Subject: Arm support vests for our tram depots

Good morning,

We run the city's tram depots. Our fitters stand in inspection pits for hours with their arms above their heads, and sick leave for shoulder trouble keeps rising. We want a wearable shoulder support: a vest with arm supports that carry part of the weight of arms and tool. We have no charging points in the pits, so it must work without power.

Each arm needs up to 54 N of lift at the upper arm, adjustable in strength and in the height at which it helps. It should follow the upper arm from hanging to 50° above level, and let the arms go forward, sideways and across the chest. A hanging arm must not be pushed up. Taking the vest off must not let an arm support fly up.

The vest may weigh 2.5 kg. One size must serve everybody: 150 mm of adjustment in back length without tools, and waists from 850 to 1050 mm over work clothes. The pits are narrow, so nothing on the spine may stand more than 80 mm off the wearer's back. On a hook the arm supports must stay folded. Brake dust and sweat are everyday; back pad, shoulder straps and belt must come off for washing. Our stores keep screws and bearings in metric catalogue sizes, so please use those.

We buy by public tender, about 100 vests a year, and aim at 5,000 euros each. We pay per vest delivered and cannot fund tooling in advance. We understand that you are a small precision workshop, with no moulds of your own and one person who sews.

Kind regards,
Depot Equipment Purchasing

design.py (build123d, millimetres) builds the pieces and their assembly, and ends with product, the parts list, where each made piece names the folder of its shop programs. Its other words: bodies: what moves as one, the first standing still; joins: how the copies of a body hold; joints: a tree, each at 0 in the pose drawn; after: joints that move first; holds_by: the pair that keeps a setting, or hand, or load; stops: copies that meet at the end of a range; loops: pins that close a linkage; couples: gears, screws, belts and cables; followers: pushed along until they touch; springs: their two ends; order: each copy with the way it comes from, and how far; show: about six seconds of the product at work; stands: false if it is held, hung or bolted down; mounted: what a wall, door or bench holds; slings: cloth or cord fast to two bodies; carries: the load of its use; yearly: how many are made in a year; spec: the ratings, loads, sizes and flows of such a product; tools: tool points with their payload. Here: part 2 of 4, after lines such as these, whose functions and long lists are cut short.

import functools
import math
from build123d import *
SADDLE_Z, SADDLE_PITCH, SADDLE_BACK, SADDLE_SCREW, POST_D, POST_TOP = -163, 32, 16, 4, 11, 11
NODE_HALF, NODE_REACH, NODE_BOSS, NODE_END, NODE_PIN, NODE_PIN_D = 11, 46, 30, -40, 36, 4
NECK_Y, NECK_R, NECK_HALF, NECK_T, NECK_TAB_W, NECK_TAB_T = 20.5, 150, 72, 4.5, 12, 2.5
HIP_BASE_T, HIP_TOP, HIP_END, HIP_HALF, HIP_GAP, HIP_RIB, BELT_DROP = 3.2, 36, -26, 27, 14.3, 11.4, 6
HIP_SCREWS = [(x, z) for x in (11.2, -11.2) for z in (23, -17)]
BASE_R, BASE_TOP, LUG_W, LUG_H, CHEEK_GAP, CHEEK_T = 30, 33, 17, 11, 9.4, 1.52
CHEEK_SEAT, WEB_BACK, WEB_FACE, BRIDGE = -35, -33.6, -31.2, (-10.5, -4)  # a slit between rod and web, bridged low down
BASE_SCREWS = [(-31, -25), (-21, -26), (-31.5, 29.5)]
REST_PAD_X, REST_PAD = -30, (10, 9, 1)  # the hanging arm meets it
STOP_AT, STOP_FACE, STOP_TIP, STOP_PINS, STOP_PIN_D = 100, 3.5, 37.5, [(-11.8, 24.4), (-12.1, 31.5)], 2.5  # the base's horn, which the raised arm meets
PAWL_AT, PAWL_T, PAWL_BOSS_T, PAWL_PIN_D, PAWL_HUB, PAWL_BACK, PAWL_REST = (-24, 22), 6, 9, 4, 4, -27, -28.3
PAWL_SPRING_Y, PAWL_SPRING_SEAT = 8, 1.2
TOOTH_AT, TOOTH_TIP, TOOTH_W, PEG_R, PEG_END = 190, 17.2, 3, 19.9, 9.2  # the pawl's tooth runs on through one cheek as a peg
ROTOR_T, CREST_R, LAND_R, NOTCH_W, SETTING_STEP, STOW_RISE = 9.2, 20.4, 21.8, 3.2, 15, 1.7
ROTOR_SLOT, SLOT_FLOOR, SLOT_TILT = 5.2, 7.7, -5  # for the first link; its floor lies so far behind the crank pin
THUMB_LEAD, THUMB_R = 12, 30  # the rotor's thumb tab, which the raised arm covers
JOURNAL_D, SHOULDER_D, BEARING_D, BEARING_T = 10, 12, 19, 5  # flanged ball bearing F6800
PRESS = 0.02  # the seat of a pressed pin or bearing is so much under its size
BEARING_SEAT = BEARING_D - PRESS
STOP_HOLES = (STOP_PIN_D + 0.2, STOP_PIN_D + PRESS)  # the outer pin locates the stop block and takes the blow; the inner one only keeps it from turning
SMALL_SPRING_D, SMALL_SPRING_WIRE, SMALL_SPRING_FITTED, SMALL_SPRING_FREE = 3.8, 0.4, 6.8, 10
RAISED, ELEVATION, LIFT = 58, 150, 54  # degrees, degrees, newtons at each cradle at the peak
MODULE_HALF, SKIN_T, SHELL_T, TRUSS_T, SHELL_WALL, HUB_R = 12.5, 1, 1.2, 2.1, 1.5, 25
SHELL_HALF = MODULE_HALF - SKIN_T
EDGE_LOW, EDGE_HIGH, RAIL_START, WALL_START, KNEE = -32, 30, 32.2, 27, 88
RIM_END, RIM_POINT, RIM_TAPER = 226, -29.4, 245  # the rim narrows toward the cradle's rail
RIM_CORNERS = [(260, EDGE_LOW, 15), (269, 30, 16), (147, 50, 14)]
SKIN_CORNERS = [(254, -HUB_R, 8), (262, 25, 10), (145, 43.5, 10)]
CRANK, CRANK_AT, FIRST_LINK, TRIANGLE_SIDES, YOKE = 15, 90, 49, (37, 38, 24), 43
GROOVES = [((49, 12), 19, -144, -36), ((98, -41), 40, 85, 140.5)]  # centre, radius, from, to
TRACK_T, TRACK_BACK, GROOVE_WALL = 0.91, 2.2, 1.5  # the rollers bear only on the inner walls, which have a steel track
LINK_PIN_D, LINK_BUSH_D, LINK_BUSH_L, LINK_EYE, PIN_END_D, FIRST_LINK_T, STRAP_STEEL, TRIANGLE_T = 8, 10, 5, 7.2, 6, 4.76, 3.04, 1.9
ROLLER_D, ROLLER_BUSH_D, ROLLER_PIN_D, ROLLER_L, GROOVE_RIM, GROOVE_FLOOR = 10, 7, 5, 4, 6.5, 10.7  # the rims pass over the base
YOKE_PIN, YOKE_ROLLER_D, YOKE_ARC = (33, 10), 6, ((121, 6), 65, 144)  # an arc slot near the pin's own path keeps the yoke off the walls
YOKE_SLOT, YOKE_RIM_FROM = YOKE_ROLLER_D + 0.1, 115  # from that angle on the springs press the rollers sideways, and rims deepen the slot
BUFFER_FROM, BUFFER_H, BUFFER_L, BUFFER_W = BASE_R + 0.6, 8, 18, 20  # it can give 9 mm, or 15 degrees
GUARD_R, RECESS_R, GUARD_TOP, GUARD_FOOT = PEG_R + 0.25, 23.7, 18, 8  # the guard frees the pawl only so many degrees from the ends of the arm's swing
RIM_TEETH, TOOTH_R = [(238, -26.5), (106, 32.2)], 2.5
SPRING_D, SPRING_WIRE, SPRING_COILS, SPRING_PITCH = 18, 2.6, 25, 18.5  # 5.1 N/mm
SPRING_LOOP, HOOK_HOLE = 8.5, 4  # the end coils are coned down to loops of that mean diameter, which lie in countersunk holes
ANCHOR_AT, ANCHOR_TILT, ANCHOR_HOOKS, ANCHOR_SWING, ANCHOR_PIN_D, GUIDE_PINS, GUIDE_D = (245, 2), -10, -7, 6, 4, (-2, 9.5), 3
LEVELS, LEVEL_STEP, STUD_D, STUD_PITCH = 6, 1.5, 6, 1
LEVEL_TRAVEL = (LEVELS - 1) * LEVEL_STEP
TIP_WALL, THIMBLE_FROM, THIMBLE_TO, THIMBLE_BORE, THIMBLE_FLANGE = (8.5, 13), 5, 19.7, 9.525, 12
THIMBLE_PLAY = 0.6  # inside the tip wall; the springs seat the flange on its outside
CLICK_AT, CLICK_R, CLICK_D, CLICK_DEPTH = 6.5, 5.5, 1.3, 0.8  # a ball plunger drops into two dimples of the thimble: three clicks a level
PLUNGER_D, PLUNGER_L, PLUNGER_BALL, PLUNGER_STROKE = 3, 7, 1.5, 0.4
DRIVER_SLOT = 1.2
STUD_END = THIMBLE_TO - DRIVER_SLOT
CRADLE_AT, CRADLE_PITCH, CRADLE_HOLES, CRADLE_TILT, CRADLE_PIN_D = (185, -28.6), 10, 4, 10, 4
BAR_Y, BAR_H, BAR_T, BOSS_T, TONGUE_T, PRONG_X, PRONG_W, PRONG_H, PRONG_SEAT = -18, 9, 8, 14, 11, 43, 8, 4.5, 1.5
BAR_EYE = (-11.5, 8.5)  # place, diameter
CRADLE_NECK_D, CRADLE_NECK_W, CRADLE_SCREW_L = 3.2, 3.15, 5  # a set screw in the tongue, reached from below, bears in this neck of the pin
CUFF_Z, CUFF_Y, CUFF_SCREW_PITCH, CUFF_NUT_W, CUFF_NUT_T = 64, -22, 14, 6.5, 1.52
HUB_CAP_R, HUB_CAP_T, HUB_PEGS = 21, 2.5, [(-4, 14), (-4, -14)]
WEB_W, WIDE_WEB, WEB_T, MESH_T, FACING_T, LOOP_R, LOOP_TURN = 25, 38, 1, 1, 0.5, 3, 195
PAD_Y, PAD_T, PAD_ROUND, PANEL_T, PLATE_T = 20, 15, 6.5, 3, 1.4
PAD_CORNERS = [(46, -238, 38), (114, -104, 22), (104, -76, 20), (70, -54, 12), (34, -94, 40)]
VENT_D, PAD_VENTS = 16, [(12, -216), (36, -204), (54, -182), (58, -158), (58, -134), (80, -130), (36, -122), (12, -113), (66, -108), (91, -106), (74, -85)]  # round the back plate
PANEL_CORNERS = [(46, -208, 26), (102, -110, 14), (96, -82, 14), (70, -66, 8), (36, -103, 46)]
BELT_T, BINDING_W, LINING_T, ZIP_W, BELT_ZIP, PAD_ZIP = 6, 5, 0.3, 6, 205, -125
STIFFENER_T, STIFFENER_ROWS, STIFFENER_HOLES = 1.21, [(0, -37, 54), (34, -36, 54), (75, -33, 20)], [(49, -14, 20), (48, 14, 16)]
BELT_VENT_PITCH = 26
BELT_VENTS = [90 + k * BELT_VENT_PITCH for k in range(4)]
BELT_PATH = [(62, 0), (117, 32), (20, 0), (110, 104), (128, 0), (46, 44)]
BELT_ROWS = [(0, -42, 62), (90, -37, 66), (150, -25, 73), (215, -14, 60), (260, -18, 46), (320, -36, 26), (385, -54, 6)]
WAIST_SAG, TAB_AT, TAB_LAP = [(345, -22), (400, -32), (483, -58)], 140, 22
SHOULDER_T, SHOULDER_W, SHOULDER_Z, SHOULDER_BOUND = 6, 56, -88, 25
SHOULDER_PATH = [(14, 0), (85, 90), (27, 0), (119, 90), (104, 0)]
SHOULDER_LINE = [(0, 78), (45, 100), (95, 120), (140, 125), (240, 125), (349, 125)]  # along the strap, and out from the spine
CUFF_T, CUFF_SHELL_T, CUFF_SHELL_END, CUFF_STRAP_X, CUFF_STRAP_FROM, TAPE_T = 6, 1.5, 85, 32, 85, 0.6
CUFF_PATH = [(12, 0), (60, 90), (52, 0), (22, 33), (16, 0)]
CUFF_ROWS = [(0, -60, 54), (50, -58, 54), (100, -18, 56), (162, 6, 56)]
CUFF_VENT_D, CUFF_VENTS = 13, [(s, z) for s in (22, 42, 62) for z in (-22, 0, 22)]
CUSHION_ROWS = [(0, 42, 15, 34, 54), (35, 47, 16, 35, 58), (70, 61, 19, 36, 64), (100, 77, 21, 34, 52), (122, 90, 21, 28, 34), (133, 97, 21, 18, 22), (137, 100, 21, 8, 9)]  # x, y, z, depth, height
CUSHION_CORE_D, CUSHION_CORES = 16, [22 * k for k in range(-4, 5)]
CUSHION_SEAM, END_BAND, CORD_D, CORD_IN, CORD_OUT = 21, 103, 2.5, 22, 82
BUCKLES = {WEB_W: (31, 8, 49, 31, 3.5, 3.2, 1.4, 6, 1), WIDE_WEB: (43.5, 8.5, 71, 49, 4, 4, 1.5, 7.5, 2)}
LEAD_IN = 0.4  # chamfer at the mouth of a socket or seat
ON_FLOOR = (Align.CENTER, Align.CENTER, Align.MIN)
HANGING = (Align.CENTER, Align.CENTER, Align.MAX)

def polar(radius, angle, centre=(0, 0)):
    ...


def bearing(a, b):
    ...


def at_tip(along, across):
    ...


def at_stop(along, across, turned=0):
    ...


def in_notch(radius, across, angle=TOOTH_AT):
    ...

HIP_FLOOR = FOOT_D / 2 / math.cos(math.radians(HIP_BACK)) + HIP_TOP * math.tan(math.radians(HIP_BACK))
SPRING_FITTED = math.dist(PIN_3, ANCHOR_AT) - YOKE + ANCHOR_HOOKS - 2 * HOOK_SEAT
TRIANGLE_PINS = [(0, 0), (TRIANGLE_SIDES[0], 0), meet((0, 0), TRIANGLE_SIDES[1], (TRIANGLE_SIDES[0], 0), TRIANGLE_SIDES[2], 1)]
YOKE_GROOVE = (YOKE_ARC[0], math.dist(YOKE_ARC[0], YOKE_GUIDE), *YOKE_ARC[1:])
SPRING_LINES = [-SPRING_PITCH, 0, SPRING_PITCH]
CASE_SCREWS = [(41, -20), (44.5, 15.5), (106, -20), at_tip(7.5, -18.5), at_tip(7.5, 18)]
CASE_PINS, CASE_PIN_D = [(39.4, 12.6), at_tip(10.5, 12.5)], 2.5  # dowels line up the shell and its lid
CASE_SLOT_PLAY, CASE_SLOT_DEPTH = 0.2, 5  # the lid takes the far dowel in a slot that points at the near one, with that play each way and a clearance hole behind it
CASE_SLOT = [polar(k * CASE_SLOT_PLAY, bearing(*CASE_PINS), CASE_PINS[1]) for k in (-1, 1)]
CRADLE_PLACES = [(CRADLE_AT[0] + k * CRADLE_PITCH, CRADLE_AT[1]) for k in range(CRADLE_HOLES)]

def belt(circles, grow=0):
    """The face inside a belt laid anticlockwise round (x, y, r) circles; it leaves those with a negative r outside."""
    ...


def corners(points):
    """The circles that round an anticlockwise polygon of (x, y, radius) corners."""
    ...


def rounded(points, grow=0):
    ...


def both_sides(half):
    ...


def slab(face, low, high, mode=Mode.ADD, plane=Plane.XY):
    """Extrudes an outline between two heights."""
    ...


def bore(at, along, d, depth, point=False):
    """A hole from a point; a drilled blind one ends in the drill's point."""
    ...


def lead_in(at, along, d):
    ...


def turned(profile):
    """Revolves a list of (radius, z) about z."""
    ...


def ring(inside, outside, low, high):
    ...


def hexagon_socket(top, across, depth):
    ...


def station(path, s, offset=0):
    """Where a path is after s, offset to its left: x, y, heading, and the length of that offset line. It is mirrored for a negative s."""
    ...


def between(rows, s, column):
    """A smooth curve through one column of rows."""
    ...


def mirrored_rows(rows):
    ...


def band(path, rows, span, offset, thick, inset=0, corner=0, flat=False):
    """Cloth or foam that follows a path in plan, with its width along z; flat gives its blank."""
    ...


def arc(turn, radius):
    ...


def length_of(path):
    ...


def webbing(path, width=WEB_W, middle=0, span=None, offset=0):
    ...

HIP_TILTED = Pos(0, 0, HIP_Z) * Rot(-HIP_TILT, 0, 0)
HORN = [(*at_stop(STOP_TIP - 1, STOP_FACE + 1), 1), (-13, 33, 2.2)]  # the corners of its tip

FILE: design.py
def make_base_cheek():
    edge, upper, lower = CHEEK_SEAT + 0.3, BASE_TOP - LUG_H, LUG_H - BASE_R
    outline = [(edge + 1, 1 - BASE_R, 1), (0, 0, BASE_R), (*polar(BASE_R - 3, 25), 3), (*at_stop(28.5, STOP_FACE - 3), -3), *HORN, (-18.2, 27.8, -3), (-31, BASE_TOP - 3, 3), (edge + 1, BASE_TOP - 1, 1),
               (edge + 1, upper + 1, 1), (WEB_BACK - 2, upper - 3, -2), (WEB_BACK - 2, lower + 3, -2), (edge + 1, lower - 1, 1)]  # cut away under the arm, where a thumb reaches the rotor's tab
    with BuildPart() as cheek:
        slab(belt(outline), 0, CHEEK_T)
        with Locations((0, 0)):
            Hole(SHOULDER_D / 2)
        with Locations(*BASE_SCREWS):
            Hole(1.6)
        with Locations(PAWL_AT):
            Hole((PAWL_PIN_D - PRESS) / 2)
        with Locations(*STOP_PINS):
            Hole((STOP_PIN_D - PRESS) / 2)
        # windows behind the arm's hub; the pawl's peg passes through the second
        slab(groove((0, 0), 17, -72, 10, 7), 0, CHEEK_T, Mode.SUBTRACT)
        slab(belt([(*polar(16.5, 165), 6.5), (*polar(23.2, TOOTH_AT), 2.8), (*polar(16.5, 212), 6.5)]), 0, CHEEK_T, Mode.SUBTRACT)
    return cheek.part


def make_stop_block():
    """It fills the horn between the cheeks, so that the buffer meets a broad face."""
    with BuildPart() as block:
        slab(belt([(*at_stop(24.5, STOP_FACE + 1), 1), *HORN, (-13, 23.5, 2.2)]), 0.05 - CHEEK_GAP / 2, CHEEK_GAP / 2 - 0.05)
        for at, d in zip(STOP_PINS, STOP_HOLES):
            with Locations(at):
                Hole(d / 2)
    return block.part


def make_rest_pad():
    with BuildPart() as pad:
        Box(*REST_PAD, align=ON_FLOOR)
    return pad.part


ROTOR_EYE, ROTOR_EYE_D, CRANK_END_D = (-12.3, 8.5), 5, 7  # the eye lightens it
NOTCH_ANGLES = [TOOTH_AT + k * SETTING_STEP for k in range(-1, 3)]  # the stow notch, then the three settings
ROTOR_BLANK = [(0, -SHELL_HALF), (4.7, -SHELL_HALF), (JOURNAL_D / 2, 0.3 - SHELL_HALF), (JOURNAL_D / 2, BEARING_T - SHELL_HALF), (SHOULDER_D / 2 - 0.02, BEARING_T - SHELL_HALF), (SHOULDER_D / 2 - 0.02, -ROTOR_T / 2), (THUMB_R + 0.5, -ROTOR_T / 2)]
ROTOR_BLANK += [(r, -z) for r, z in reversed(ROTOR_BLANK)]
SLOT_AT = polar(-SLOT_FLOOR, SLOT_TILT, polar(CRANK, CRANK_AT))


def make_rotor():
    """The square notches hold both ways. The high lands at their ends keep the half-lifted pawl among them, and the shallow first one leaves its peg in the guard's recess."""
    half, root = NOTCH_W / 2, 0.85
    teeth = [(*polar(LAND_R - 2, NOTCH_ANGLES[0] - 17), 2)]
    for k, angle in enumerate(NOTCH_ANGLES):
        floor = TOOTH_TIP + STOW_RISE if k == 0 else TOOTH_TIP - 0.15
        before, after = ((LAND_R - 0.7, half + 0.7, 0.5) if k == end else (CREST_R - 0.35, half + 0.25, 0.25) for end in (0, len(NOTCH_ANGLES) - 1))
        teeth += [(*in_notch(radius, across, angle), r) for radius, across, r in ((before[0], -before[1], before[2]), (floor + root, root - half, -root), (floor + root, half - root, -root), after)]
    teeth += [(*polar(LAND_R - 0.5, NOTCH_ANGLES[-1] + 10), 0.5)]
    tab = [(*polar(THUMB_R - 2, CRANK_AT - THUMB_LEAD), 2), (-0.5, CRANK + LINK_EYE + 3.2, -3)]
    with BuildPart() as rotor:
        turned(ROTOR_BLANK)
        slab(belt([(0, 0, 7.5), *tab, (*polar(CRANK, CRANK_AT), LINK_EYE), *teeth]), -SHELL_HALF, SHELL_HALF, Mode.INTERSECT)
        with Locations(Pos(*SLOT_AT) * Rot(0, 0, SLOT_TILT)):
            Box(40, 100, ROTOR_SLOT, align=(Align.MIN, Align.CENTER, Align.CENTER), mode=Mode.SUBTRACT)
        for at, d in ((ROTOR_EYE, ROTOR_EYE_D), ((0, 0), 4), (polar(CRANK, CRANK_AT), CRANK_END_D - PRESS)):
            with Locations(at):
                Hole(d / 2)
        bore((*polar(CRANK, CRANK_AT), 0), (0, 0, 1), LINK_PIN_D - PRESS, ROTOR_T)
        lead_in((*polar(CRANK, CRANK_AT), ROTOR_T / 2), (0, 0, -1), LINK_PIN_D - PRESS)
    return rotor.part


PAWL_HEEL = in_notch(25.5, TOOTH_W / 2 - 1)
PAWL_LIFT = round(bearing(PAWL_AT, PAWL_HEEL) % 360 - 180 - math.degrees(math.acos((PAWL_AT[0] - WEB_FACE - 1) / math.dist(PAWL_AT, PAWL_HEEL))), 1)
HALF_LIFT = round(math.degrees((CREST_R - TOOTH_TIP + 0.15) / math.dist(PAWL_AT, polar(PEG_R, TOOTH_AT))), 1)


def make_pawl():
    """With no notch under the tooth, the back of the lever rests on the lug block."""
    half, hub = TOOTH_W / 2, (*PAWL_AT, PAWL_HUB)
    tip = [(*in_notch(TOOTH_TIP + 0.7, k * (half - 0.7)), 0.7) for k in (1, -1)]
    knob = [(-22.2, 39.5, 1.2), (-24.8, 39.5, 1.5)]
    with BuildPart() as pawl:
        outline = [(*PAWL_HEEL, 1), *tip, (*in_notch(LAND_R - 1, -half - 2.1), -2.1), (-14.5, 9, -8), hub, (-18.5, 31.5, -5), *knob, (-30, 34, -3.5), (PAWL_REST + 2.1, 28.5, 2), hub,
                   (PAWL_BACK - 8, 14, -8), (PAWL_BACK + 4, 4, 4)]
        slab(belt(outline), -PAWL_T / 2, PAWL_T / 2)
        slab(belt([(-23, 37, 0.8), *knob, (-25.2, 37, 0.8)]), -PAWL_BOSS_T / 2, PAWL_BOSS_T / 2)
        with Locations(PAWL_AT):
            Cylinder(PAWL_HUB - 0.5, PAWL_BOSS_T)
        slab(belt([(*in_notch(PEG_R - 0.35, half - 0.3), 0.3), *tip, (*in_notch(PEG_R - 0.35, 0.3 - half), 0.3)]), 0, PEG_END)
        with Locations(PAWL_AT):
            Hole(PAWL_PIN_D / 2 + 0.05)
        bore((WEB_FACE, PAWL_SPRING_Y, 0), (1, 0, 0), SMALL_SPRING_D + 0.4, SMALL_SPRING_FITTED - PAWL_SPRING_SEAT)
    return pawl.part


def make_stop_buffer():  # polyurethane of 85 Shore A
    with BuildPart() as buffer:
        Box(BUFFER_H, BUFFER_L, BUFFER_W)
    return buffer.part


# Spring modules
def groove(centre, radius, start, end, half):
    inner, outer = ([polar(radius + k * half, a, centre) for a in (start, (start + end) / 2, end)] for k in (-1, 1))
    tips = polar(half, start - 90, polar(radius, start, centre)), polar(half, end + 90, polar(radius, end, centre))
    arcs = (outer, (outer[2], tips[1], inner[2]), inner[::-1], (inner[0], tips[0], outer[0]))
    return Face(Wire([Edge.make_three_point_arc(*points) for points in arcs]))


def skin_outline(low=-HUB_R, grow=0):
    return belt([(0, 0, HUB_R), *corners([(0, low, 0), *SKIN_CORNERS, (KNEE, 27, 20), (0, HUB_R, 0)])[1:-1]], grow)


def guide_slots(back):
    return [belt([(*at_tip(GUIDE_PINS[0] + along, k * GUIDE_PINS[1]), GUIDE_D / 2 + 0.5) for along in (1, -back)]) for k in (1, -1)]


def roller_groove(track, inward=0, outward=0):
    """The way of a roller with the seat of its track, or the walls round it."""
    centre, radius, start, end = track
    inner, outer = radius - ROLLER_D / 2 - TRACK_T - 0.03 - inward, radius + ROLLER_D / 2 + 0.05 + outward
    return groove(centre, (inner + outer) / 2, start, end, (outer - inner) / 2)


def guard_outline():
    """A rim in the lid's hub, outside the pawl's peg. While the arm is on its way, the pawl can't be lifted.

    The recess at its foot lets it rise over the notches' crests, but not over the rotor's high lands; the step there latches the stowed arm. Only the raised arm frees it wholly.
    """
    start, step, end = TOOTH_AT - RAISED + GUARD_TOP, TOOTH_AT - RAISED + ELEVATION - GUARD_FOOT - 4, TOOTH_AT - RAISED + ELEVATION + 8
    return belt([(*polar(HUB_R - 0.5, start + 1), 0.5), (0, 0, HUB_R), (*polar(HUB_R - 0.5, end), 0.5), (*polar(RECESS_R + 0.3, end), 0.3), (0, 0, -RECESS_R), (*polar(RECESS_R - 1.25, step + 3.2), -1.25),
                 (*polar(GUARD_R + 0.2, step - 0.6), 0.2), (0, 0, -GUARD_R), (*polar(GUARD_R + 2, start + 14), 2)])

def make_arm_shell(tapped=True):
    floor, truss, rail = SHELL_HALF - SHELL_T, SHELL_HALF - TRUSS_T, -HUB_R - 0.3
    shoulder = (KNEE + (EDGE_HIGH - 27) * (SKIN_CORNERS[2][0] - KNEE) / (SKIN_CORNERS[2][1] - 27), EDGE_HIGH, 10)
    outline = [(0, -HUB_R, 0), (RAIL_START, -HUB_R, 2.5), (RAIL_START, EDGE_LOW, 1), (RIM_END - 0.3, EDGE_LOW, 0.5), (RIM_END - 0.3, RIM_POINT + 0.3, 2.5), (RIM_TAPER, -HUB_R, 3), *SKIN_CORNERS, shoulder,
               (WALL_START, EDGE_HIGH, 0.5), (WALL_START, HUB_R, 2.5), (0, HUB_R, 0)]
    whole = belt([(0, 0, HUB_R), *corners(outline)[1:-1]])
    with BuildPart() as shell:
        # walls along both edges, the cradle's rail and the wall at the tip
        slab(rounded([(20, -40, 0), (RIM_END + 1, -40, 0), (RIM_END + 1, rail, 1), (172, rail, 1), (172, EDGE_LOW + SHELL_WALL, 3), (20, EDGE_LOW + SHELL_WALL, 0)]), 0, floor)
        slab(rounded([(20, EDGE_HIGH - SHELL_WALL, 0), (KNEE - 3.5, EDGE_HIGH - SHELL_WALL, 0), (KNEE - 3.5, 40, 0), (20, 40, 0)]), 0, floor)
        tip = [(*at_tip(7.5, 18), 3.6), (*at_tip(TIP_WALL[0] - 3, 11.5), -3), (*at_tip(TIP_WALL[0] - 3, -12), -3), (*at_tip(7.5, -18.5), 3.6), (*at_tip(TIP_WALL[1] - 2, -16), 2), (*at_tip(TIP_WALL[1] - 2, 15), 2)]
        slab(belt(tip), 0, floor)
        step = [(20, EDGE_HIGH - SHELL_WALL, 0), (KNEE, EDGE_HIGH - SHELL_WALL, 3), (KNEE, EDGE_LOW + SHELL_WALL, 3), (20, EDGE_LOW + SHELL_WALL, 0)]
        slab(rounded([(20, -40, 0), (270, -40, 0), (270, 50, 0), (20, 50, 0), *step]), truss, floor)
        slab(whole, 0, floor, Mode.INTERSECT)
        slab(whole, floor, SHELL_HALF)
        for x, y in CASE_SCREWS[:3]:
            with Locations((x, y)):
                Cylinder(3.6, floor, align=ON_FLOOR)
        back, screw = STOP_FACE - BUFFER_L, CASE_SCREWS[1]  # the buffer's abutment, with a rib to the wall
        toe = (*at_stop(BUFFER_FROM + 3, back - 1, RAISED), 1)
        slab(belt([toe, (*CASE_PINS[0], 2.4), (*screw, 3.6), (*at_stop(BUFFER_FROM + BUFFER_H + 2, back - 1, RAISED), 1)]), 0, floor)
        slab(belt([(*screw, 0.9), (screw[0], EDGE_HIGH - 1, 0.9)]), 0, floor)
        with Locations((0, 0, SHELL_HALF)):
            Cylinder(BEARING_D / 2 + 2.5, BEARING_T - 1, align=HANGING)
        if not tapped:
            slab(guard_outline(), GROOVE_RIM, floor)
        slab(belt([(*at_tip(along, 0), 2.8) for along in (CLICK_AT, TIP_WALL[0] + 1)]), CLICK_R + 0.5, floor)  # the plunger's boss
        for track in GROOVES:
            slab(roller_groove(track, TRACK_BACK, GROOVE_WALL), GROOVE_RIM, floor)
        centre, radius, _, end = YOKE_GROOVE
        for k in (1, -1):
            slab(groove(centre, radius + k * (YOKE_SLOT + GROOVE_WALL) / 2, YOKE_RIM_FROM, end, GROOVE_WALL / 2), GROOVE_RIM, floor)
        centre, radius, start, _ = GROOVES[0]  # webs tie the rims to each other and to the abutment
        slab(belt([(58.5, -14.5, -2.5), (62, -16, 0), (76, -2, 0), (73.5, 1.3, -2.5), (69, 1, 0), (56, -11, 0)]), GROOVE_RIM, floor)
        slab(belt([(*polar(radius, start, centre), ROLLER_D / 2 + 1), (44, 2, 0), (*screw, 2), toe]), GROOVE_RIM, floor)
        for track in GROOVES:
            slab(roller_groove(track), GROOVE_RIM, GROOVE_FLOOR, Mode.SUBTRACT)
        windows = [[(113, -24.5), (166, -24.5), (146, 22), (123, 20.5), (111, 13)], [(137, 26), (147, 26), (146, 38), (137, 35.2)], [(170, -22.5), (209, -22.5), (150.5, 22)], [(207, -16), (207, 28), (151, 36.5), (151, 27)],
                   [(211, -22.5), (226, -22), (230, 24.5), (211, 27.5)], [(75, -24.5), (100, -24.5), (100, -11), (88, -12)],
                   [(47, -24.5), (59.5, -24.5), (57, -14.5), (47, -15)], [(50, 25.5), (50, 5), (56, 6.5), (64, 11), (77, 3), (96, 8), (96, 26.5)],
                   [(13, -21), (35, -21), (29, -8), (16, -8)]]
        for points in windows:
            slab(rounded([(*p, 2.5) for p in points]), truss, SHELL_HALF, Mode.SUBTRACT)
        end_stop = belt([(*at_tip(along, 0), ANCHOR_PIN_D / 2 + 0.05) for along in (0.5, -LEVEL_TRAVEL)])  # the anchor's pin meets its end at the lightest level
        for opening in (*guide_slots(LEVEL_TRAVEL + 1.8), end_stop, groove(*YOKE_GROOVE, YOKE_SLOT / 2), groove((0, 0), 16.3, 110, 250, 3)):
            slab(opening, truss, SHELL_HALF, Mode.SUBTRACT)
        with Locations(at_tip(CLICK_AT, 0)):
            Hole(PLUNGER_D / 2)
        with Locations(*RIM_TEETH):
            Hole(TOOTH_R + 0.2)
        with Locations((CRADLE_AT[0] + 15, EDGE_LOW)):
            Box(CRADLE_PITCH * (CRADLE_HOLES + 0.5), 20, TONGUE_T + 0.2, mode=Mode.SUBTRACT)
        bore((*at_tip(TIP_WALL[0] - 1, 0), 0), (*polar(1, ANCHOR_TILT), 0), THIMBLE_BORE, 8)
        with Locations((0, 0)):
            Hole(BEARING_SEAT / 2)
        lead_in((0, 0, SHELL_HALF - BEARING_T + 1), (0, 0, 1), BEARING_SEAT)
        with Locations(*CRADLE_PLACES):
            Hole(CRADLE_PIN_D / 2)
        for x, y in CRADLE_PLACES:
            lead_in((x, y, SHELL_HALF), (0, 0, -1), CRADLE_PIN_D)
        with Locations(*(CASE_PINS if tapped else CASE_PINS[:1])):
            Hole((CASE_PIN_D - PRESS if tapped else CASE_PIN_D + PRESS) / 2)
        if not tapped:
            slab(belt([(*end, (CASE_PIN_D + PRESS) / 2) for end in CASE_SLOT]), 0, SHELL_HALF, Mode.SUBTRACT)
            bore((*CASE_PINS[1], SHELL_HALF), (0, 0, -1), 3.2, SHELL_HALF - CASE_SLOT_DEPTH, point=True)
        with Locations(*[(x, y, SHELL_HALF) for x, y in CASE_SCREWS]):
            Hole(1.5) if tapped else CounterSinkHole(1.6, 3.36, counter_sink_angle=90)
    return mirror(shell.part, Plane.XY) if tapped else shell.part


def make_arm_shell_lid():
    return make_arm_shell(tapped=False)


def track_radius(track):
    return track[1] - ROLLER_D / 2 - 0.03


def make_first_track(track=GROOVES[0]):  # hardened strip
    outside, (*_, start, end) = track_radius(track), track
    with BuildPart() as strip:
        with BuildSketch(Plane.XZ):
            with Locations((outside, 0)):
                Rectangle(TRACK_T, GROOVE_FLOOR - GROOVE_RIM, align=(Align.MAX, Align.MIN))
        revolve(axis=Axis.Z, revolution_arc=end - start)
    return strip.part


def make_second_track():
    return make_first_track(GROOVES[1])


def make_arm_cover():
    with BuildPart() as cover:
        slab(skin_outline(), 0, SKIN_T)
        for opening in guide_slots(LEVEL_TRAVEL - 0.2):  # the level is read in them
            slab(opening, 0, SKIN_T, Mode.SUBTRACT)
        with Locations((0, 0)):
            Hole(6.3)
        with Locations(*HUB_PEGS, at_tip(CLICK_AT, 0)):
            Hole(1.6)
    return cover.part


def make_hub_cap():
    with BuildPart() as cap:
        slab(belt([(0, 0, HUB_CAP_R), (20.5, -17.5, 3), (1, 0, -6.5), (20.5, 17.5, 3)]), 0, HUB_CAP_T)
        chamfer(cap.edges().group_by(Axis.Z)[-1], 1.5)
        with Locations(*HUB_PEGS):
            Cylinder(1.5, SKIN_T - 0.1, align=HANGING)
    return cap.part


def make_lime_rim():
    outline = corners([(60, EDGE_LOW, 8), *RIM_CORNERS, (KNEE - 20, EDGE_HIGH - 6.3, 8)])
    floor = SHELL_HALF - TRUSS_T
    with BuildPart() as rim:
        slab(belt(outline), -MODULE_HALF, MODULE_HALF)
        fillet(rim.edges().group_by(Axis.Z)[0] + rim.edges().group_by(Axis.Z)[-1], 3)
        with BuildPart(mode=Mode.SUBTRACT):  # the seats of shells and covers, and the room for the springs
            for k in (1, -1):
                slab(skin_outline(grow=0.25), *sorted((k * (floor - 0.2), k * MODULE_HALF)))
            slab(skin_outline(grow=-1.2), -floor, floor)
            slab(belt(outline, -2), 1.4 - floor, floor - 1.4)
            slab(rounded([(0, -40, 0), (RIM_END, -40, 0), (RIM_END, RIM_POINT, 2.2), (RIM_TAPER, -HUB_R - 0.25, 0), (RIM_TAPER, 0, 0), (KNEE + 16, 0, 0),
                          (KNEE + 16, EDGE_HIGH + 0.3, 0), (KNEE + 2, EDGE_HIGH + 0.3, 0), (KNEE + 2, 60, 0), (0, 60, 0)]), -MODULE_HALF, MODULE_HALF)
            slab(rounded([(*at_tip(a, b), 3) for a, b in ((2, -22.5), (TIP_WALL[1] + 0.3, -22.5), (TIP_WALL[1] + 0.3, 22), (2, 22))]), -floor, floor)
        with Locations(*[(x, y, z) for x, y in RIM_TEETH for z in (floor - 1.4, 0.1 - SHELL_HALF)]):
            Cylinder(TOOTH_R, TRUSS_T + 1.3, align=ON_FLOOR)
        bore((*at_tip(TIP_WALL[0], 0), 0), (*polar(1, ANCHOR_TILT), 0), THIMBLE_FLANGE + 0.6, 20)
    return rim.part


def make_first_link():
    waists = [(12.5, -11.5, -8), (FIRST_LINK - 12.5, -11.5, -8)]
    with BuildPart() as link:
        slab(belt([(0, 0, LINK_EYE), *waists, (FIRST_LINK, 0, LINK_EYE), *[(x, -y, r) for x, y, r in waists[::-1]]]), -FIRST_LINK_T / 2, FIRST_LINK_T / 2)
        with Locations((0, 0), (FIRST_LINK, 0)):
            Hole(LINK_BUSH_D / 2)
    return link.part


def make_triangle():
    with BuildPart() as triangle:
        slab(belt([(*p, PIN_END_D / 2 + 2.2) for p in TRIANGLE_PINS]), 0, TRIANGLE_T)
        slab(belt([(12, 4, 2.8), (25.5, 8.6, 7.5)]), 0, TRIANGLE_T, Mode.SUBTRACT)
        with Locations(*TRIANGLE_PINS):
            Hole((PIN_END_D - PRESS) / 2)
    return triangle.part


# Hollow pins, hardened and ground: the bush runs on the middle, whose shoulders space the plates that are pressed on
RUN_R, END_R, ROLLER_PIN_R, CRANK_END_R = (LINK_PIN_D - 0.03) / 2, (PIN_END_D + 0.01) / 2, (ROLLER_PIN_D - 0.03) / 2, (CRANK_END_D + 0.01) / 2
PLATE_FROM = ROTOR_SLOT / 2
PLATE_TO = PLATE_FROM + TRIANGLE_T


def both_ends(half):
    return half + [(r, -z) for r, z in reversed(half)]


LINK_PIN = both_ends([(1.75, -PLATE_TO - 0.3), (END_R - 0.3, -PLATE_TO - 0.3), (END_R, -PLATE_TO), (END_R, -PLATE_FROM), (RUN_R, -PLATE_FROM)])
GROOVE_PIN = both_ends([(1.25, -GROOVE_RIM - ROLLER_L), (ROLLER_PIN_R - 0.3, -GROOVE_RIM - ROLLER_L), (ROLLER_PIN_R, 0.3 - GROOVE_RIM - ROLLER_L), (ROLLER_PIN_R, 0.1 - GROOVE_RIM),
                        (END_R - 0.2, 0.1 - GROOVE_RIM), (END_R, 0.7 - GROOVE_RIM), *LINK_PIN[3:5]])
CRANK_STUD = [(2.25, -ROTOR_T / 2), (CRANK_END_R - 0.3, -ROTOR_T / 2), (CRANK_END_R, 0.3 - ROTOR_T / 2), (CRANK_END_R, -PLATE_FROM), *LINK_PIN[4:6], (RUN_R + 0.02, PLATE_FROM + 0.2),
              (RUN_R + 0.02, ROTOR_T / 2), (2.25, ROTOR_T / 2)]


def make_link_pin(profile=LINK_PIN):
    with BuildPart() as pin:
        turned(profile)
    return pin.part


def make_groove_pin():
    return make_link_pin(GROOVE_PIN)


def make_crank_pin():
    return make_link_pin(CRANK_STUD)


def hook_holes(x):
    for y in SPRING_LINES:
        bore((x, y, -STRAP_STEEL), (0, 0, 1), HOOK_HOLE, 2 * STRAP_STEEL)
        for k in (1, -1):
            lead_in((x, y, k * STRAP_STEEL / 2), (0, 0, -k), HOOK_HOLE)


def make_yoke():
    low, middle, high = [(YOKE, y, 4.4) for y in SPRING_LINES]
    with BuildPart() as yoke:
        slab(belt([(0, 0, LINK_EYE), (12, -12, -6), (32, -22.5, -6), low, (YOKE + 8, -9.25, -7.5), middle, (YOKE + 8, 9.25, -7.5), high, (32, 22.5, -6), (12, 12, -6)]), -STRAP_STEEL / 2, STRAP_STEEL / 2)
        slab(rounded([(6, -0.3, 2.5), (YOKE - 3, -15, 2.5), (YOKE - 4.5, 0, 2.5), (YOKE - 4.5, 5, 2.5), (26, 7.5, 2.5)]), -STRAP_STEEL, STRAP_STEEL, Mode.SUBTRACT)
        Cylinder(LINK_EYE - 0.3, LINK_BUSH_L)  # the boss backs the whole bush
        with Locations((0, 0)):
            Hole(LINK_BUSH_D / 2)
        hook_holes(YOKE)
        with Locations(YOKE_PIN):
            Hole((GUIDE_D - PRESS) / 2)
    return yoke.part


YOKE_ROLLER_L = SHELL_HALF - STRAP_STEEL / 2 - 0.3


def roller_profile(inside, outside, length, edge):
    return [(inside / 2, 0), (outside / 2 - edge, 0), (outside / 2, edge), (outside / 2, length - edge), (outside / 2 - edge, length), (inside / 2, length)]


ROLLER, YOKE_ROLLER = roller_profile(ROLLER_BUSH_D, ROLLER_D, ROLLER_L, 0.2), roller_profile(GUIDE_D + 0.1, YOKE_ROLLER_D, YOKE_ROLLER_L, LEAD_IN)


def make_roller(profile=ROLLER):
    with BuildPart() as roller:
        turned(profile)
    return roller.part


def make_yoke_roller():
    return make_roller(YOKE_ROLLER)


def make_anchor():
    x, y = GUIDE_PINS
    with BuildPart() as anchor:
        slab(belt([(0, 0, 4), (x, y, 3.7), (ANCHOR_HOOKS, SPRING_PITCH, 4.6), (ANCHOR_HOOKS, -SPRING_PITCH, 4.6), (x, -y, 3.7)]), -STRAP_STEEL / 2, STRAP_STEEL / 2)
        with Locations((0, 0)):
            Hole(ANCHOR_PIN_D / 2 + 0.05)
        with Locations((x, y), (x, -y)):
            Hole((GUIDE_D + 0.03) / 2)
        hook_holes(ANCHOR_HOOKS)
    return anchor.part


def make_extension_spring():
    with BuildPart() as spring:
        ring(SPRING_D - 2 * SPRING_WIRE, SPRING_D, 0, SPRING_FITTED)
    return spring.part


CLEVIS_D, CLEVIS_SLOT, CLEVIS_FLOOR = 10, 3.3, 4.2
CLEVIS_STUD = [(0, -4), (4.5, -4), (CLEVIS_D / 2, -3.5), (CLEVIS_D / 2, THIMBLE_FROM), (2.35, THIMBLE_FROM), (2.35, 6.6), (STUD_D / 2, 6.6), (STUD_D / 2, STUD_END - 0.6), (2.4, STUD_END), (0, STUD_END)]


def make_clevis_stud():
    with BuildPart() as stud:
        turned(CLEVIS_STUD)
        with Locations((0, 0, CLEVIS_FLOOR)):
            Box(CLEVIS_SLOT, 2 * CLEVIS_D, 10, align=HANGING, mode=Mode.SUBTRACT)
        bore((-CLEVIS_D, 0, 0), (1, 0, 0), ANCHOR_PIN_D - PRESS, 2 * CLEVIS_D)
    return stud.part


THIMBLE_R = THIMBLE_FLANGE / 2
THIMBLE = [(STUD_D / 2, THIMBLE_FROM), (CLICK_R - 0.3, THIMBLE_FROM), (CLICK_R, THIMBLE_FROM + 0.3), (CLICK_R, TIP_WALL[0] - THIMBLE_PLAY), (4.72, TIP_WALL[0] - THIMBLE_PLAY), (4.72, TIP_WALL[1]),
           (THIMBLE_R - 0.5, TIP_WALL[1]), (THIMBLE_R, TIP_WALL[1] + 0.5), (THIMBLE_R, THIMBLE_TO - 0.5), (THIMBLE_R - 0.5, THIMBLE_TO), (STUD_D / 2, THIMBLE_TO)]


def make_thimble():
    with BuildPart() as thimble:
        turned(THIMBLE)
        with Locations((0, 0, THIMBLE_TO)):
            Box(2 * THIMBLE_FLANGE, 1.6, DRIVER_SLOT, align=HANGING, mode=Mode.SUBTRACT)
        for k in (1, -1):
            bore((k * CLICK_R, 0, CLICK_AT), (-k, 0, 0), CLICK_D, CLICK_DEPTH, point=True)
    return thimble.part


# Cradles: x along the arm from the cradle's pin, z toward the wearer's arm
def make_cradle_bar():
    end, top, low = PRONG_X + PRONG_W / 2 + 2, BAR_Y + BAR_H / 2, BAR_Y - BAR_H / 2
    seat = (EDGE_LOW - CRADLE_AT[1]) / math.cos(math.radians(CRADLE_TILT))
    heel = (8, seat - 8 * math.tan(math.radians(CRADLE_TILT)))
    with BuildPart() as bar:
        boss = both_sides([(end, low, 2), (end, top, 2), (9, top, 5), (heel[0] + 1, heel[1] - math.tan(math.radians(CRADLE_TILT)), 1)])
        slab(rounded(boss[:4] + [(0, seat, 0)] + boss[4:]), -BOSS_T / 2, BOSS_T / 2)
        for k in (1, -1):  # only the heels, which stop the tilt on the rail, and the tongue are thicker than the bar
            slab(rounded(both_sides([(end + 1, low - 1, 0), (end + 1, BAR_EYE[0] + BAR_EYE[1] / 2 + 0.5, 0)])), *sorted((k * BAR_T / 2, k * BOSS_T)), Mode.SUBTRACT)
            slab(belt([(k * x, BAR_Y, 2.5) for x in (15, PRONG_X - 10)]), -BAR_T / 2 + 3, BAR_T / 2, Mode.SUBTRACT)
        root = [(heel[0], heel[1] - 1, 0), (*heel, 0), corners([(*heel, 0), (4.5, seat - 4.5 * math.tan(math.radians(CRADLE_TILT)), 2.2), (3.8, 0, 0)])[1]]
        slab(belt([*root, (0, 0, 3.8), *both_sides(root)[3:]]), -TONGUE_T / 2, TONGUE_T / 2)
        with Locations((0, 0)):
            Hole(CRADLE_PIN_D / 2 + 0.01)
        with Locations((0, BAR_EYE[0])):
            Hole(BAR_EYE[1] / 2)
        with Locations((PRONG_X, BAR_Y, BAR_T / 2), (-PRONG_X, BAR_Y, BAR_T / 2)):
            Box(PRONG_W + 0.1, 2 * BAR_H, PRONG_SEAT, align=HANGING, mode=Mode.SUBTRACT)
            Hole(2.15)
        bore((0, low, 0), (0, 1, 0), 3.2, BAR_EYE[0] - low)  # the key's way to the set screw
        bore((0, 0, 0), (0, -1, 0), 3, -BAR_EYE[0])
    return bar.part


CUFF_SCREWS = [CUFF_Z + k * CUFF_SCREW_PITCH / 2 for k in (-1, 1)]


def make_cradle_prong():
    root, top, low = BAR_T / 2 - PRONG_SEAT, BAR_Y + BAR_H / 2, BAR_Y - BAR_H / 2
    with BuildPart() as prong:
        outline = [(root, low, 0), (18, low, 10), (40, CUFF_Y - PRONG_H, 20), (CUFF_Z + 13, CUFF_Y - PRONG_H, 3), (CUFF_Z + 13, CUFF_Y, 1), (40, CUFF_Y, 14), (17, top, 14), (root, top, 0)]
        slab(rounded(outline), -PRONG_W / 2, PRONG_W / 2)
        bore((root, BAR_Y, 0), (1, 0, 0), 4, 9)
        bore((root, BAR_Y, 0), (1, 0, 0), 3.3, 11, point=True)
        for x in CUFF_SCREWS:
            bore((x, CUFF_Y, 0), (0, -1, 0), 3.2, PRONG_H)
    return prong.part


CRADLE_PIN = [(0, -SHELL_HALF), (1.7, -SHELL_HALF), (1.97, 0.4 - SHELL_HALF), (1.97, -CRADLE_NECK_W / 2), (CRADLE_NECK_D / 2, -CRADLE_NECK_W / 2), (CRADLE_NECK_D / 2, CRADLE_NECK_W / 2),
              (1.97, CRADLE_NECK_W / 2), (1.97, SHELL_HALF), (3, SHELL_HALF), (3, SHELL_HALF + 1.2), (2.6, SHELL_HALF + 1.6), (0, SHELL_HALF + 1.6)]


def make_cradle_pin():
    with BuildPart() as pin:
        turned(CRADLE_PIN)
    return pin.part


def make_cuff_nut():  # both screws of a prong draw it down on the shell, with 0.2 N m and threadlocker
    with BuildPart() as nut:
        with BuildSketch():
            RectangleRounded(CUFF_SCREW_PITCH + CUFF_NUT_W, CUFF_NUT_W, 3)
            with GridLocations(CUFF_SCREW_PITCH, 0, 2, 1):
                Circle(1.5, mode=Mode.SUBTRACT)
        extrude(amount=CUFF_NUT_T)
    return nut.part


# Harness
def pad_body(grow):
    with BuildPart(mode=Mode.PRIVATE) as pad:
        slab(rounded(both_sides(PAD_CORNERS), grow), -PAD_T / 2 - grow, PAD_T / 2 + grow)
        fillet(pad.edges().group_by(Axis.Z)[0] + pad.edges().group_by(Axis.Z)[-1], PAD_ROUND + grow)
    return pad.part


def make_back_pad_core():
    with BuildPart() as core:
        add(pad_body(-FACING_T))
        with Locations(*both_sides(PAD_VENTS)):
            Hole(VENT_D / 2)
    return core.part


def make_back_pad_cover():
    with BuildPart() as cover:
        add(pad_body(0))
        add(pad_body(-FACING_T), mode=Mode.SUBTRACT)
        split(bisect_by=Plane.XY)
    return cover.part


def make_back_panel():
    with BuildPart() as panel:
        slab(rounded(both_sides(PANEL_CORNERS)), 0, PANEL_T)
        with BuildSketch():
            with Locations((0, SADDLE_Z)):
                SlotOverall(SADDLE_PITCH + POST_D + 0.6, POST_D + 0.6, rotation=90)
        extrude(amount=PANEL_T, mode=Mode.SUBTRACT)
    return panel.part


def make_panel_binding():
    with BuildPart() as binding:
        slab(rounded(both_sides(PANEL_CORNERS)), 0, FACING_T)
        slab(rounded(both_sides(PANEL_CORNERS), -BINDING_W), 0, FACING_T, Mode.SUBTRACT)
    return binding.part


def make_back_patch():
    with BuildPart() as patch:
        with BuildSketch():
            RectangleRounded(72, 56, 3)
            SlotOverall(SADDLE_PITCH + POST_D + 0.6, POST_D + 0.6, rotation=90, mode=Mode.SUBTRACT)
        extrude(amount=1)
    return patch.part


def cushion_section(x, grow=0):
    y, z, depth, height = (between(mirrored_rows(CUSHION_ROWS), x, k) for k in range(1, 5))
    return y, z, depth + 2 * grow, height + 2 * grow


@functools.cache
def cushion_body(grow):
    end = CUSHION_ROWS[-1][0]
    sections = []
    for angle in (-90, *range(-72, 73, 9), 90):
        x = end * math.sin(math.radians(angle))
        y, z, depth, height = cushion_section(x, grow)
        outline = rounded([(y + a * depth / 2, z + b * height / 2, 0.47 * depth) for a, b in ((1, -1), (1, 1), (-1, 1), (-1, -1))])
        sections.append((Plane.YZ.offset(x * (1 + grow / end)) * outline).outer_wire())
    return Solid.make_loft(sections)


def make_neck_cushion():
    with BuildPart() as cushion:
        add(cushion_body(-MESH_T))
        with Locations(*[(x, cushion_section(x)[0], CUSHION_SEAM - 1) for x in CUSHION_CORES]):  # cored from below
            Cone(CUSHION_CORE_D / 2 + 2, CUSHION_CORE_D / 2, 40, align=HANGING, mode=Mode.SUBTRACT)
    return cushion.part


def on_cushion(x):
    """A place on the cushion's seam, with its x along the cushion."""
    before, here, after = ((x + k, cushion_section(x + k)[0]) for k in (-5, 0, 5))
    return Pos(*here, CUSHION_SEAM) * Rot(0, 0, bearing(before, after))


def cushion_cloth(grow, thick, middle=0, width=300, upper=True):
    """Cloth that lies on the cushion above or below its seam, about a place along it."""
    with BuildPart() as cloth:
        add(cushion_body(grow + thick))
        add(cushion_body(grow), mode=Mode.SUBTRACT)
        with Locations(on_cushion(middle)):
            Box(width, 200, 60, align=ON_FLOOR if upper else HANGING, mode=Mode.INTERSECT)
    return cloth.part


def make_cushion_top():
    return cushion_cloth(-MESH_T, MESH_T)


def make_cushion_bottom():
    return cushion_cloth(-MESH_T, MESH_T, upper=False)


def make_neck_band():
    return cushion_cloth(0, WEB_T, 0, WEB_W)


def make_end_band(side=1):
    with BuildPart() as end:
        add(on_cushion(side * END_BAND).inverse() * cushion_cloth(0, WEB_T, side * END_BAND, WEB_W))
    return end.part


def make_end_band_left():
    return make_end_band(-1)


def make_neck_cord(side=1):
    """A loop round the cushion and the neck plate."""
    def round_cushion(x, angle):
        y, z, depth, height = cushion_section(x, CORD_D / 2 + 0.7)
        return side * x, *polar(depth / 2, angle, (y, z + math.copysign(height - depth, 180 - angle) / 2))

    behind = [(side * CORD_IN, NECK_Y + CORD_IN**2 / (2 * NECK_R) - CORD_D / 2 - 0.3, z) for z in (NODE_HALF, 0, -NODE_HALF)]
    over = [round_cushion(x, angle) for x, angle in ((CORD_OUT - 12, 5), (CORD_OUT - 4, 45), (CORD_OUT, 85), (CORD_OUT - 16, 125), (CORD_OUT - 37, 165))]
    under = [(side * (CORD_IN + 2), NECK_Y + 6, -NODE_HALF - 3), *(round_cushion(x, angle) for x, angle in ((CORD_IN + 10, 270), (CORD_IN + 20, 315), (CORD_IN + 30, 355)))]
    path = Edge.make_spline(over + behind + under, periodic=True)
    with BuildPart() as cord:
        for along in ((k + 0.02) / 48.04 for k in range(49)):
            with BuildSketch(Plane(path @ along, (path % along).cross(Vector(side, 0, -0.8)), path % along)):
                Circle(CORD_D / 2)
        loft()
    return cord.part


def loop(turn=1):
    """Webbing goes round a buckle's bar and closes on itself."""
    over = math.radians(LOOP_TURN - 180)
    return [arc(turn * LOOP_TURN, LOOP_R), ((LOOP_R * (1 + math.cos(over)) - WEB_T - 0.08) / math.sin(over), 0)]


def reeve(turn=1):
    """Webbing goes round the middle bar of an adjuster and out under the end bar, where the standing part pinches its tail."""
    return [arc(turn * 270, LOOP_R), (LOOP_R - 2.5 * WEB_T - 0.08, 0), arc(-turn * 90, 1.5 * WEB_T)]


def bars_apart(width):
    return BUCKLES[width][2] - BUCKLES[width][5]


def bar_pitch(width):
    return BUCKLES[width][4] + BUCKLES[width][5]


BELT_END = BELT_ROWS[-1][0]
WAIST_OFFSET = -MESH_T - WEB_T / 2
WAIST_FRONT = station(BELT_PATH, length_of(BELT_PATH), WAIST_OFFSET)
WAIST_RUN = WAIST_FRONT[0] - bars_apart(WIDE_WEB) / 2 + bar_pitch(WIDE_WEB)
WAIST_PATH = [(length - WAIST_OFFSET * math.radians(turn), turn) for length, turn in BELT_PATH]
WAIST_PATH += [(WAIST_RUN, 0), *reeve(-1), (WAIST_RUN - 4.5, 0), (WAIST_PATH[-1][0] + 1, -WAIST_PATH[-1][1]), (20, 0)]  # with its tails the belt fits 760 to 1200 mm
WAIST_TAIL = [(length_of(WAIST_PATH[:-2]), WAIST_SAG[-1][1]), (length_of(WAIST_PATH), WAIST_SAG[-1][1] + 21)]  # it follows the strap's sag
WAIST_ROWS = [(s, z - WIDE_WEB / 2, z + WIDE_WEB / 2) for s, z in WAIST_SAG + WAIST_TAIL]
TAB_PATH = [(52, 0), *loop(-1)]
SHOULDER_END = length_of(SHOULDER_PATH)
SHOULDER_Y = PAD_Y + PAD_T + FACING_T + SHOULDER_T / 2
STRAP_FRONT = SHOULDER_Y + station(SHOULDER_PATH, SHOULDER_END)[1] + SHOULDER_T / 2 + FACING_T
CHEST_RUN = SHOULDER_LINE[-1][1] - bars_apart(WEB_W) / 2 - WEB_W / 2 - 2
HIP_BASE = HIP_TILTED * Pos(0, HIP_FLOOR + HIP_BASE_T, -BELT_DROP)
TAB_STATION = station(BELT_PATH, TAB_AT, 1.8)
SIDE_FOOT = (HIP_BASE * Pos(*TAB_STATION[:2], between(BELT_ROWS, TAB_AT, 2) - TAB_LAP)).position
SIDE_HEAD = Vector(SHOULDER_LINE[-1][1], STRAP_FRONT - 5.3, SHOULDER_Z + station(SHOULDER_PATH, SHOULDER_END)[0] + TAB_LAP)
LADDER_BARS = 22
SIDE_RUN = (SIDE_HEAD - SIDE_FOOT).length - 2 * TAB_PATH[0][0] - bars_apart(WEB_W) - LADDER_BARS
CUFF_END = length_of(CUFF_PATH)

CUFF_TIP = station(CUFF_PATH, CUFF_END)
CUFF_ARCH = arc(180 - CUFF_TIP[2], (CUFF_TIP[0] - 16) / math.sin(math.radians(CUFF_TIP[2])))
CUFF_LAP = [(length_of(CUFF_PATH[:3]) - CUFF_STRAP_FROM, 0), *CUFF_PATH[3:], CUFF_ARCH, (32, 0)]  # up one wing of the cuff and across its top


def shoulder_rows(side, width):
    return [(s, -side * x - width / 2, -side * x + width / 2) for s, x in SHOULDER_LINE]


def side_strap(tail, splay, turns=0):
    path = [*loop()[::-1], (SIDE_RUN + LADDER_BARS / 2, 0), *reeve(), (10, 0), arc(-15, 20), (tail, 0)]
    start, end = length_of(path[:-1]), length_of(path)
    path += [arc(-180, 6.3 - 0.55 * k) for k in range(2 * turns)]
    return dict(webbing(path), rows=[(s, z - WEB_W / 2, z + WEB_W / 2) for s, z in ((0, 0), (start, 0), ((start + end) / 2, 0.42 * splay), (end, splay), (end + 100, splay))])


BANDS = {
    "belt_pad": dict(path=BELT_PATH, rows=mirrored_rows(BELT_ROWS), span=(-BELT_END, BELT_END), offset=BELT_T / 2, thick=BELT_T, corner=24),
    "belt_mesh": dict(path=BELT_PATH, rows=mirrored_rows(BELT_ROWS), span=(3 - BELT_END, BELT_END - 3), offset=-MESH_T / 2, thick=MESH_T, inset=3, corner=21),
    "belt_loop": webbing(BELT_PATH, WIDE_WEB, span=(185, 285), offset=WAIST_OFFSET),
    "belt_stiffener": dict(path=BELT_PATH, rows=mirrored_rows(STIFFENER_ROWS), span=(-STIFFENER_ROWS[-1][0], STIFFENER_ROWS[-1][0]), offset=STIFFENER_T / 2, thick=STIFFENER_T, corner=12),
    "waist_strap": dict(webbing(WAIST_PATH, span=(WAIST_SAG[0][0], length_of(WAIST_PATH))), rows=WAIST_ROWS),
    "waist_strap_left": dict(webbing(WAIST_PATH, span=(-length_of(WAIST_PATH), -WAIST_SAG[0][0])), rows=[(-s, *edges) for s, *edges in WAIST_ROWS[::-1]]),
    "webbing_tab": webbing(TAB_PATH),
    "side_strap": side_strap(27, 22, 3),
    "side_strap_left": side_strap(120, 45),
    "chest_strap": webbing([(CHEST_RUN + bar_pitch(WEB_W), 0), *reeve(), (75, 0)]),
    "chest_strap_left": webbing([(CHEST_RUN, 0), *loop(1)]),
    "cuff_cover": dict(path=CUFF_PATH, rows=mirrored_rows(CUFF_ROWS), span=(-CUFF_END, CUFF_END), offset=FACING_T / 2, thick=FACING_T, corner=15),
    "cuff_shell": dict(path=CUFF_PATH, rows=mirrored_rows(CUFF_ROWS), span=(-CUFF_SHELL_END, CUFF_SHELL_END), offset=FACING_T + CUFF_SHELL_T / 2, thick=CUFF_SHELL_T, inset=5, corner=20),
    "cuff_pad": dict(path=CUFF_PATH, rows=mirrored_rows(CUFF_ROWS), span=(2 - CUFF_END, CUFF_END - 2), offset=FACING_T + CUFF_T / 2, thick=CUFF_T, inset=2, corner=13),
    "cuff_strap": webbing([*CUFF_LAP, (4, 0), arc(-35, 8), (10, 0), arc(-LOOP_TURN, 2), (7, 0)], WEB_W + 5, offset=-WEB_T / 2),  # its end is hemmed
    "cuff_under_strap": webbing(CUFF_LAP, WEB_W + 5, offset=-WEB_T / 2),
    "loop_tape": dict(webbing(CUFF_LAP, WEB_W, span=(length_of(CUFF_LAP[:1]), length_of(CUFF_LAP)), offset=-WEB_T - TAPE_T / 2), thick=TAPE_T),
    "hook_tape": dict(webbing(CUFF_LAP, WEB_W, span=(length_of(CUFF_LAP[:-1]), length_of(CUFF_LAP)), offset=TAPE_T / 2), thick=TAPE_T),
}
BANDS["belt_lining"] = dict(BANDS["belt_pad"], offset=BELT_T + LINING_T / 2, thick=LINING_T)
BANDS["cuff_lining"] = dict(BANDS["cuff_cover"], offset=FACING_T + CUFF_T + LINING_T / 2, thick=LINING_T)
for hand, name in ((1, ""), (-1, "_left")):
    BANDS["shoulder_pad" + name] = dict(path=SHOULDER_PATH, rows=shoulder_rows(hand, SHOULDER_W), span=(0, SHOULDER_END), offset=0, thick=SHOULDER_T, corner=12)
    BANDS["shoulder_facing" + name] = dict(BANDS["shoulder_pad" + name], offset=-(SHOULDER_T + FACING_T) / 2, thick=FACING_T)
    BANDS["shoulder_lining" + name] = dict(BANDS["shoulder_pad" + name], offset=(SHOULDER_T + LINING_T) / 2, thick=LINING_T)
    BANDS["shoulder_webbing" + name] = dict(path=SHOULDER_PATH, rows=shoulder_rows(hand, WEB_W), span=(30, SHOULDER_END - 30), offset=-(SHOULDER_T + WEB_T) / 2 - FACING_T, thick=WEB_T)


def plain_band(name, flat):
    with BuildPart() as piece:
        add(band(**BANDS[name], flat=flat))
    return piece.part


def edge_binding(outside, lining):
    """Tape folded round the edge of a pad, from its outer cloth to its lining."""
    inner = BANDS[lining]
    low, high = BANDS[outside]["offset"] - BANDS[outside]["thick"] / 2, inner["offset"] + LINING_T / 2

    def body(grow, thicker):
        span = (inner["span"][0] - grow, inner["span"][1] + grow)
        return band(inner["path"], inner["rows"], span, (low + high) / 2, high - low + 2 * thicker, -grow, inner["corner"] + grow)

    with BuildPart() as binding:
        add(body(LINING_T, LINING_T))
        add(body(-BINDING_W, 1), mode=Mode.SUBTRACT)
        add(body(0, 0), mode=Mode.SUBTRACT)
    return binding.part


def make_shoulder_binding(name=""):  # it begins where the strap leaves the back pad
    with BuildPart() as binding:
        add(edge_binding("shoulder_facing" + name, "shoulder_lining" + name))
        with Locations((-1, 0, 0)):
            Box(SHOULDER_BOUND + 1, 4 * SHOULDER_T, 400, align=(Align.MIN, Align.CENTER, Align.CENTER), mode=Mode.SUBTRACT)
    return binding.part


def zip_line(below, above):
    """The edges of a strip along the belt's zip."""
    return [(s, low + BINDING_W + ZIP_W / 2 - below, low + BINDING_W + ZIP_W / 2 + above) for s, low, _ in mirrored_rows(BELT_ROWS)]


def hip_window(grow=0):
    """The opening round the bracket runs down to the zip, so that the opened belt comes off its stiffener."""
    return rounded(both_sides([(3, BELT_ROWS[0][1] + BINDING_W + ZIP_W / 2, 0), (HIP_HALF + 6, HIP_END + BELT_DROP + 1, 6), (HIP_HALF + 6, HIP_TOP + BELT_DROP + 7, 12)]), grow)


def make_belt_mesh(flat=False):
    """At the back it ends at the zip, whose lower tape is sewn into the binding."""
    with BuildPart() as mesh:
        add(band(**BANDS["belt_mesh"], flat=flat))
        add(band(BELT_PATH, zip_line(2 * ZIP_W, 1), (2 - BELT_ZIP, BELT_ZIP - 2), -MESH_T / 2, 2 * MESH_T, flat=flat), mode=Mode.SUBTRACT)
        slab(hip_window(), 0, MESH_T, Mode.SUBTRACT, Plane.XZ)
    return mesh.part


def make_window_binding():
    with BuildPart() as binding:
        slab(hip_window(BINDING_W), 0, FACING_T)
        slab(hip_window(), 0, FACING_T, Mode.SUBTRACT)
        split(bisect_by=Plane.ZX.offset(BELT_ROWS[0][1] + BINDING_W + ZIP_W + 1))
    return binding.part


def make_belt_stiffener(flat=False):
    """It lies in the belt's zipped pocket, standing on the lower seam, and shows in the mesh's window."""
    holes = [*[(x, z + BELT_DROP, 3.2) for x, z in HIP_SCREWS], *both_sides(STIFFENER_HOLES)]
    with BuildPart() as stiffener:
        add(band(**BANDS["belt_stiffener"], flat=flat))
        for x, z, d in holes:
            bore((x, 0, z), (0, 1, 0), d, STIFFENER_T)
    return stiffener.part


def vents(name, places, d, flat):
    """Holes through a band, at places along it and across it."""
    path, offset, thick = (BANDS[name][key] for key in ("path", "offset", "thick"))
    for s, z in places:
        x, y, heading, _ = station(path, s, offset - thick)
        start, heading = ((station(path, s, offset)[3], offset - thick), 0) if flat else ((x, y), heading)
        bore((*start, z), (*polar(1, heading + 90), 0), d, 2 * thick)


def make_belt_pad(flat=False):
    with BuildPart() as pad:
        add(band(**BANDS["belt_pad"], flat=flat))
        vents("belt_pad", both_sides([(s, (between(BELT_ROWS, s, 1) + between(BELT_ROWS, s, 2)) / 2 + k * BELT_VENT_PITCH) for s in BELT_VENTS for k in (-1, 0, 1)]), VENT_D, flat)
    return pad.part


def make_belt_lining(flat=False):
    return plain_band("belt_lining", flat)


def cuff_layer(name, flat, vented=()):
    with BuildPart() as layer:
        add(band(**BANDS[name], flat=flat))
        for x in CUFF_SCREWS:
            for z in (PRONG_X, -PRONG_X):
                bore((x - CUFF_Z, 0, z), (0, 1, 0), 3.4, CUFF_T)
        vents(name, vented, CUFF_VENT_D, flat)
    return layer.part


def make_cuff_cover(flat=False):
    return cuff_layer("cuff_cover", flat)


def make_cuff_shell(flat=False):  # a stiff trough between cover and foam
    return cuff_layer("cuff_shell", flat, both_sides(CUFF_VENTS))


def make_cuff_pad(flat=False):
    return plain_band("cuff_pad", flat)


def make_cuff_lining(flat=False):
    return plain_band("cuff_lining", flat)


def make_belt_loop(flat=False):
    return plain_band("belt_loop", flat)


def make_waist_strap(flat=False):
    return plain_band("waist_strap", flat)


def make_waist_strap_left(flat=False):
    return plain_band("waist_strap_left", flat)


def make_webbing_tab(flat=False):
    return plain_band("webbing_tab", flat)


def make_side_strap(flat=False):
    return plain_band("side_strap", flat)


def make_side_strap_left(flat=False):
    return plain_band("side_strap_left", flat)


def make_chest_strap(flat=False):
    return plain_band("chest_strap", flat)


def make_chest_strap_left(flat=False):
    return plain_band("chest_strap_left", flat)


def make_cuff_under_strap(flat=False):
    return plain_band("cuff_under_strap", flat)


def make_cuff_strap(flat=False):
    return plain_band("cuff_strap", flat)


def make_shoulder_pad(flat=False):
    return plain_band("shoulder_pad", flat)


def make_shoulder_pad_left(flat=False):
    return plain_band("shoulder_pad_left", flat)


def make_shoulder_facing(flat=False):
    return plain_band("shoulder_facing", flat)


def make_shoulder_facing_left(flat=False):
    return plain_band("shoulder_facing_left", flat)


def make_shoulder_lining(flat=False):
    return plain_band("shoulder_lining", flat)


def make_shoulder_lining_left(flat=False):
    return plain_band("shoulder_lining_left", flat)


def make_shoulder_webbing(flat=False):
    return plain_band("shoulder_webbing", flat)


def make_shoulder_webbing_left(flat=False):
    return plain_band("shoulder_webbing_left", flat)


# Bought parts
def make_button_screw(d, length):
    head = {2.5: 4.7, 3: 5.7, 4: 7.6}[d] / 2
    with BuildPart() as screw:
        turned([(0, -length), (0.39 * d, -length), (d / 2, 0.12 * d - length), (d / 2, 0), (head, 0), (head, 0.55 * d), (0, 0.55 * d)])
        chamfer(screw.edges().group_by(Axis.Z)[-1], 0.44 * d)
        hexagon_socket(0.55 * d, 0.62 * d, 0.33 * d)
    return screw.part
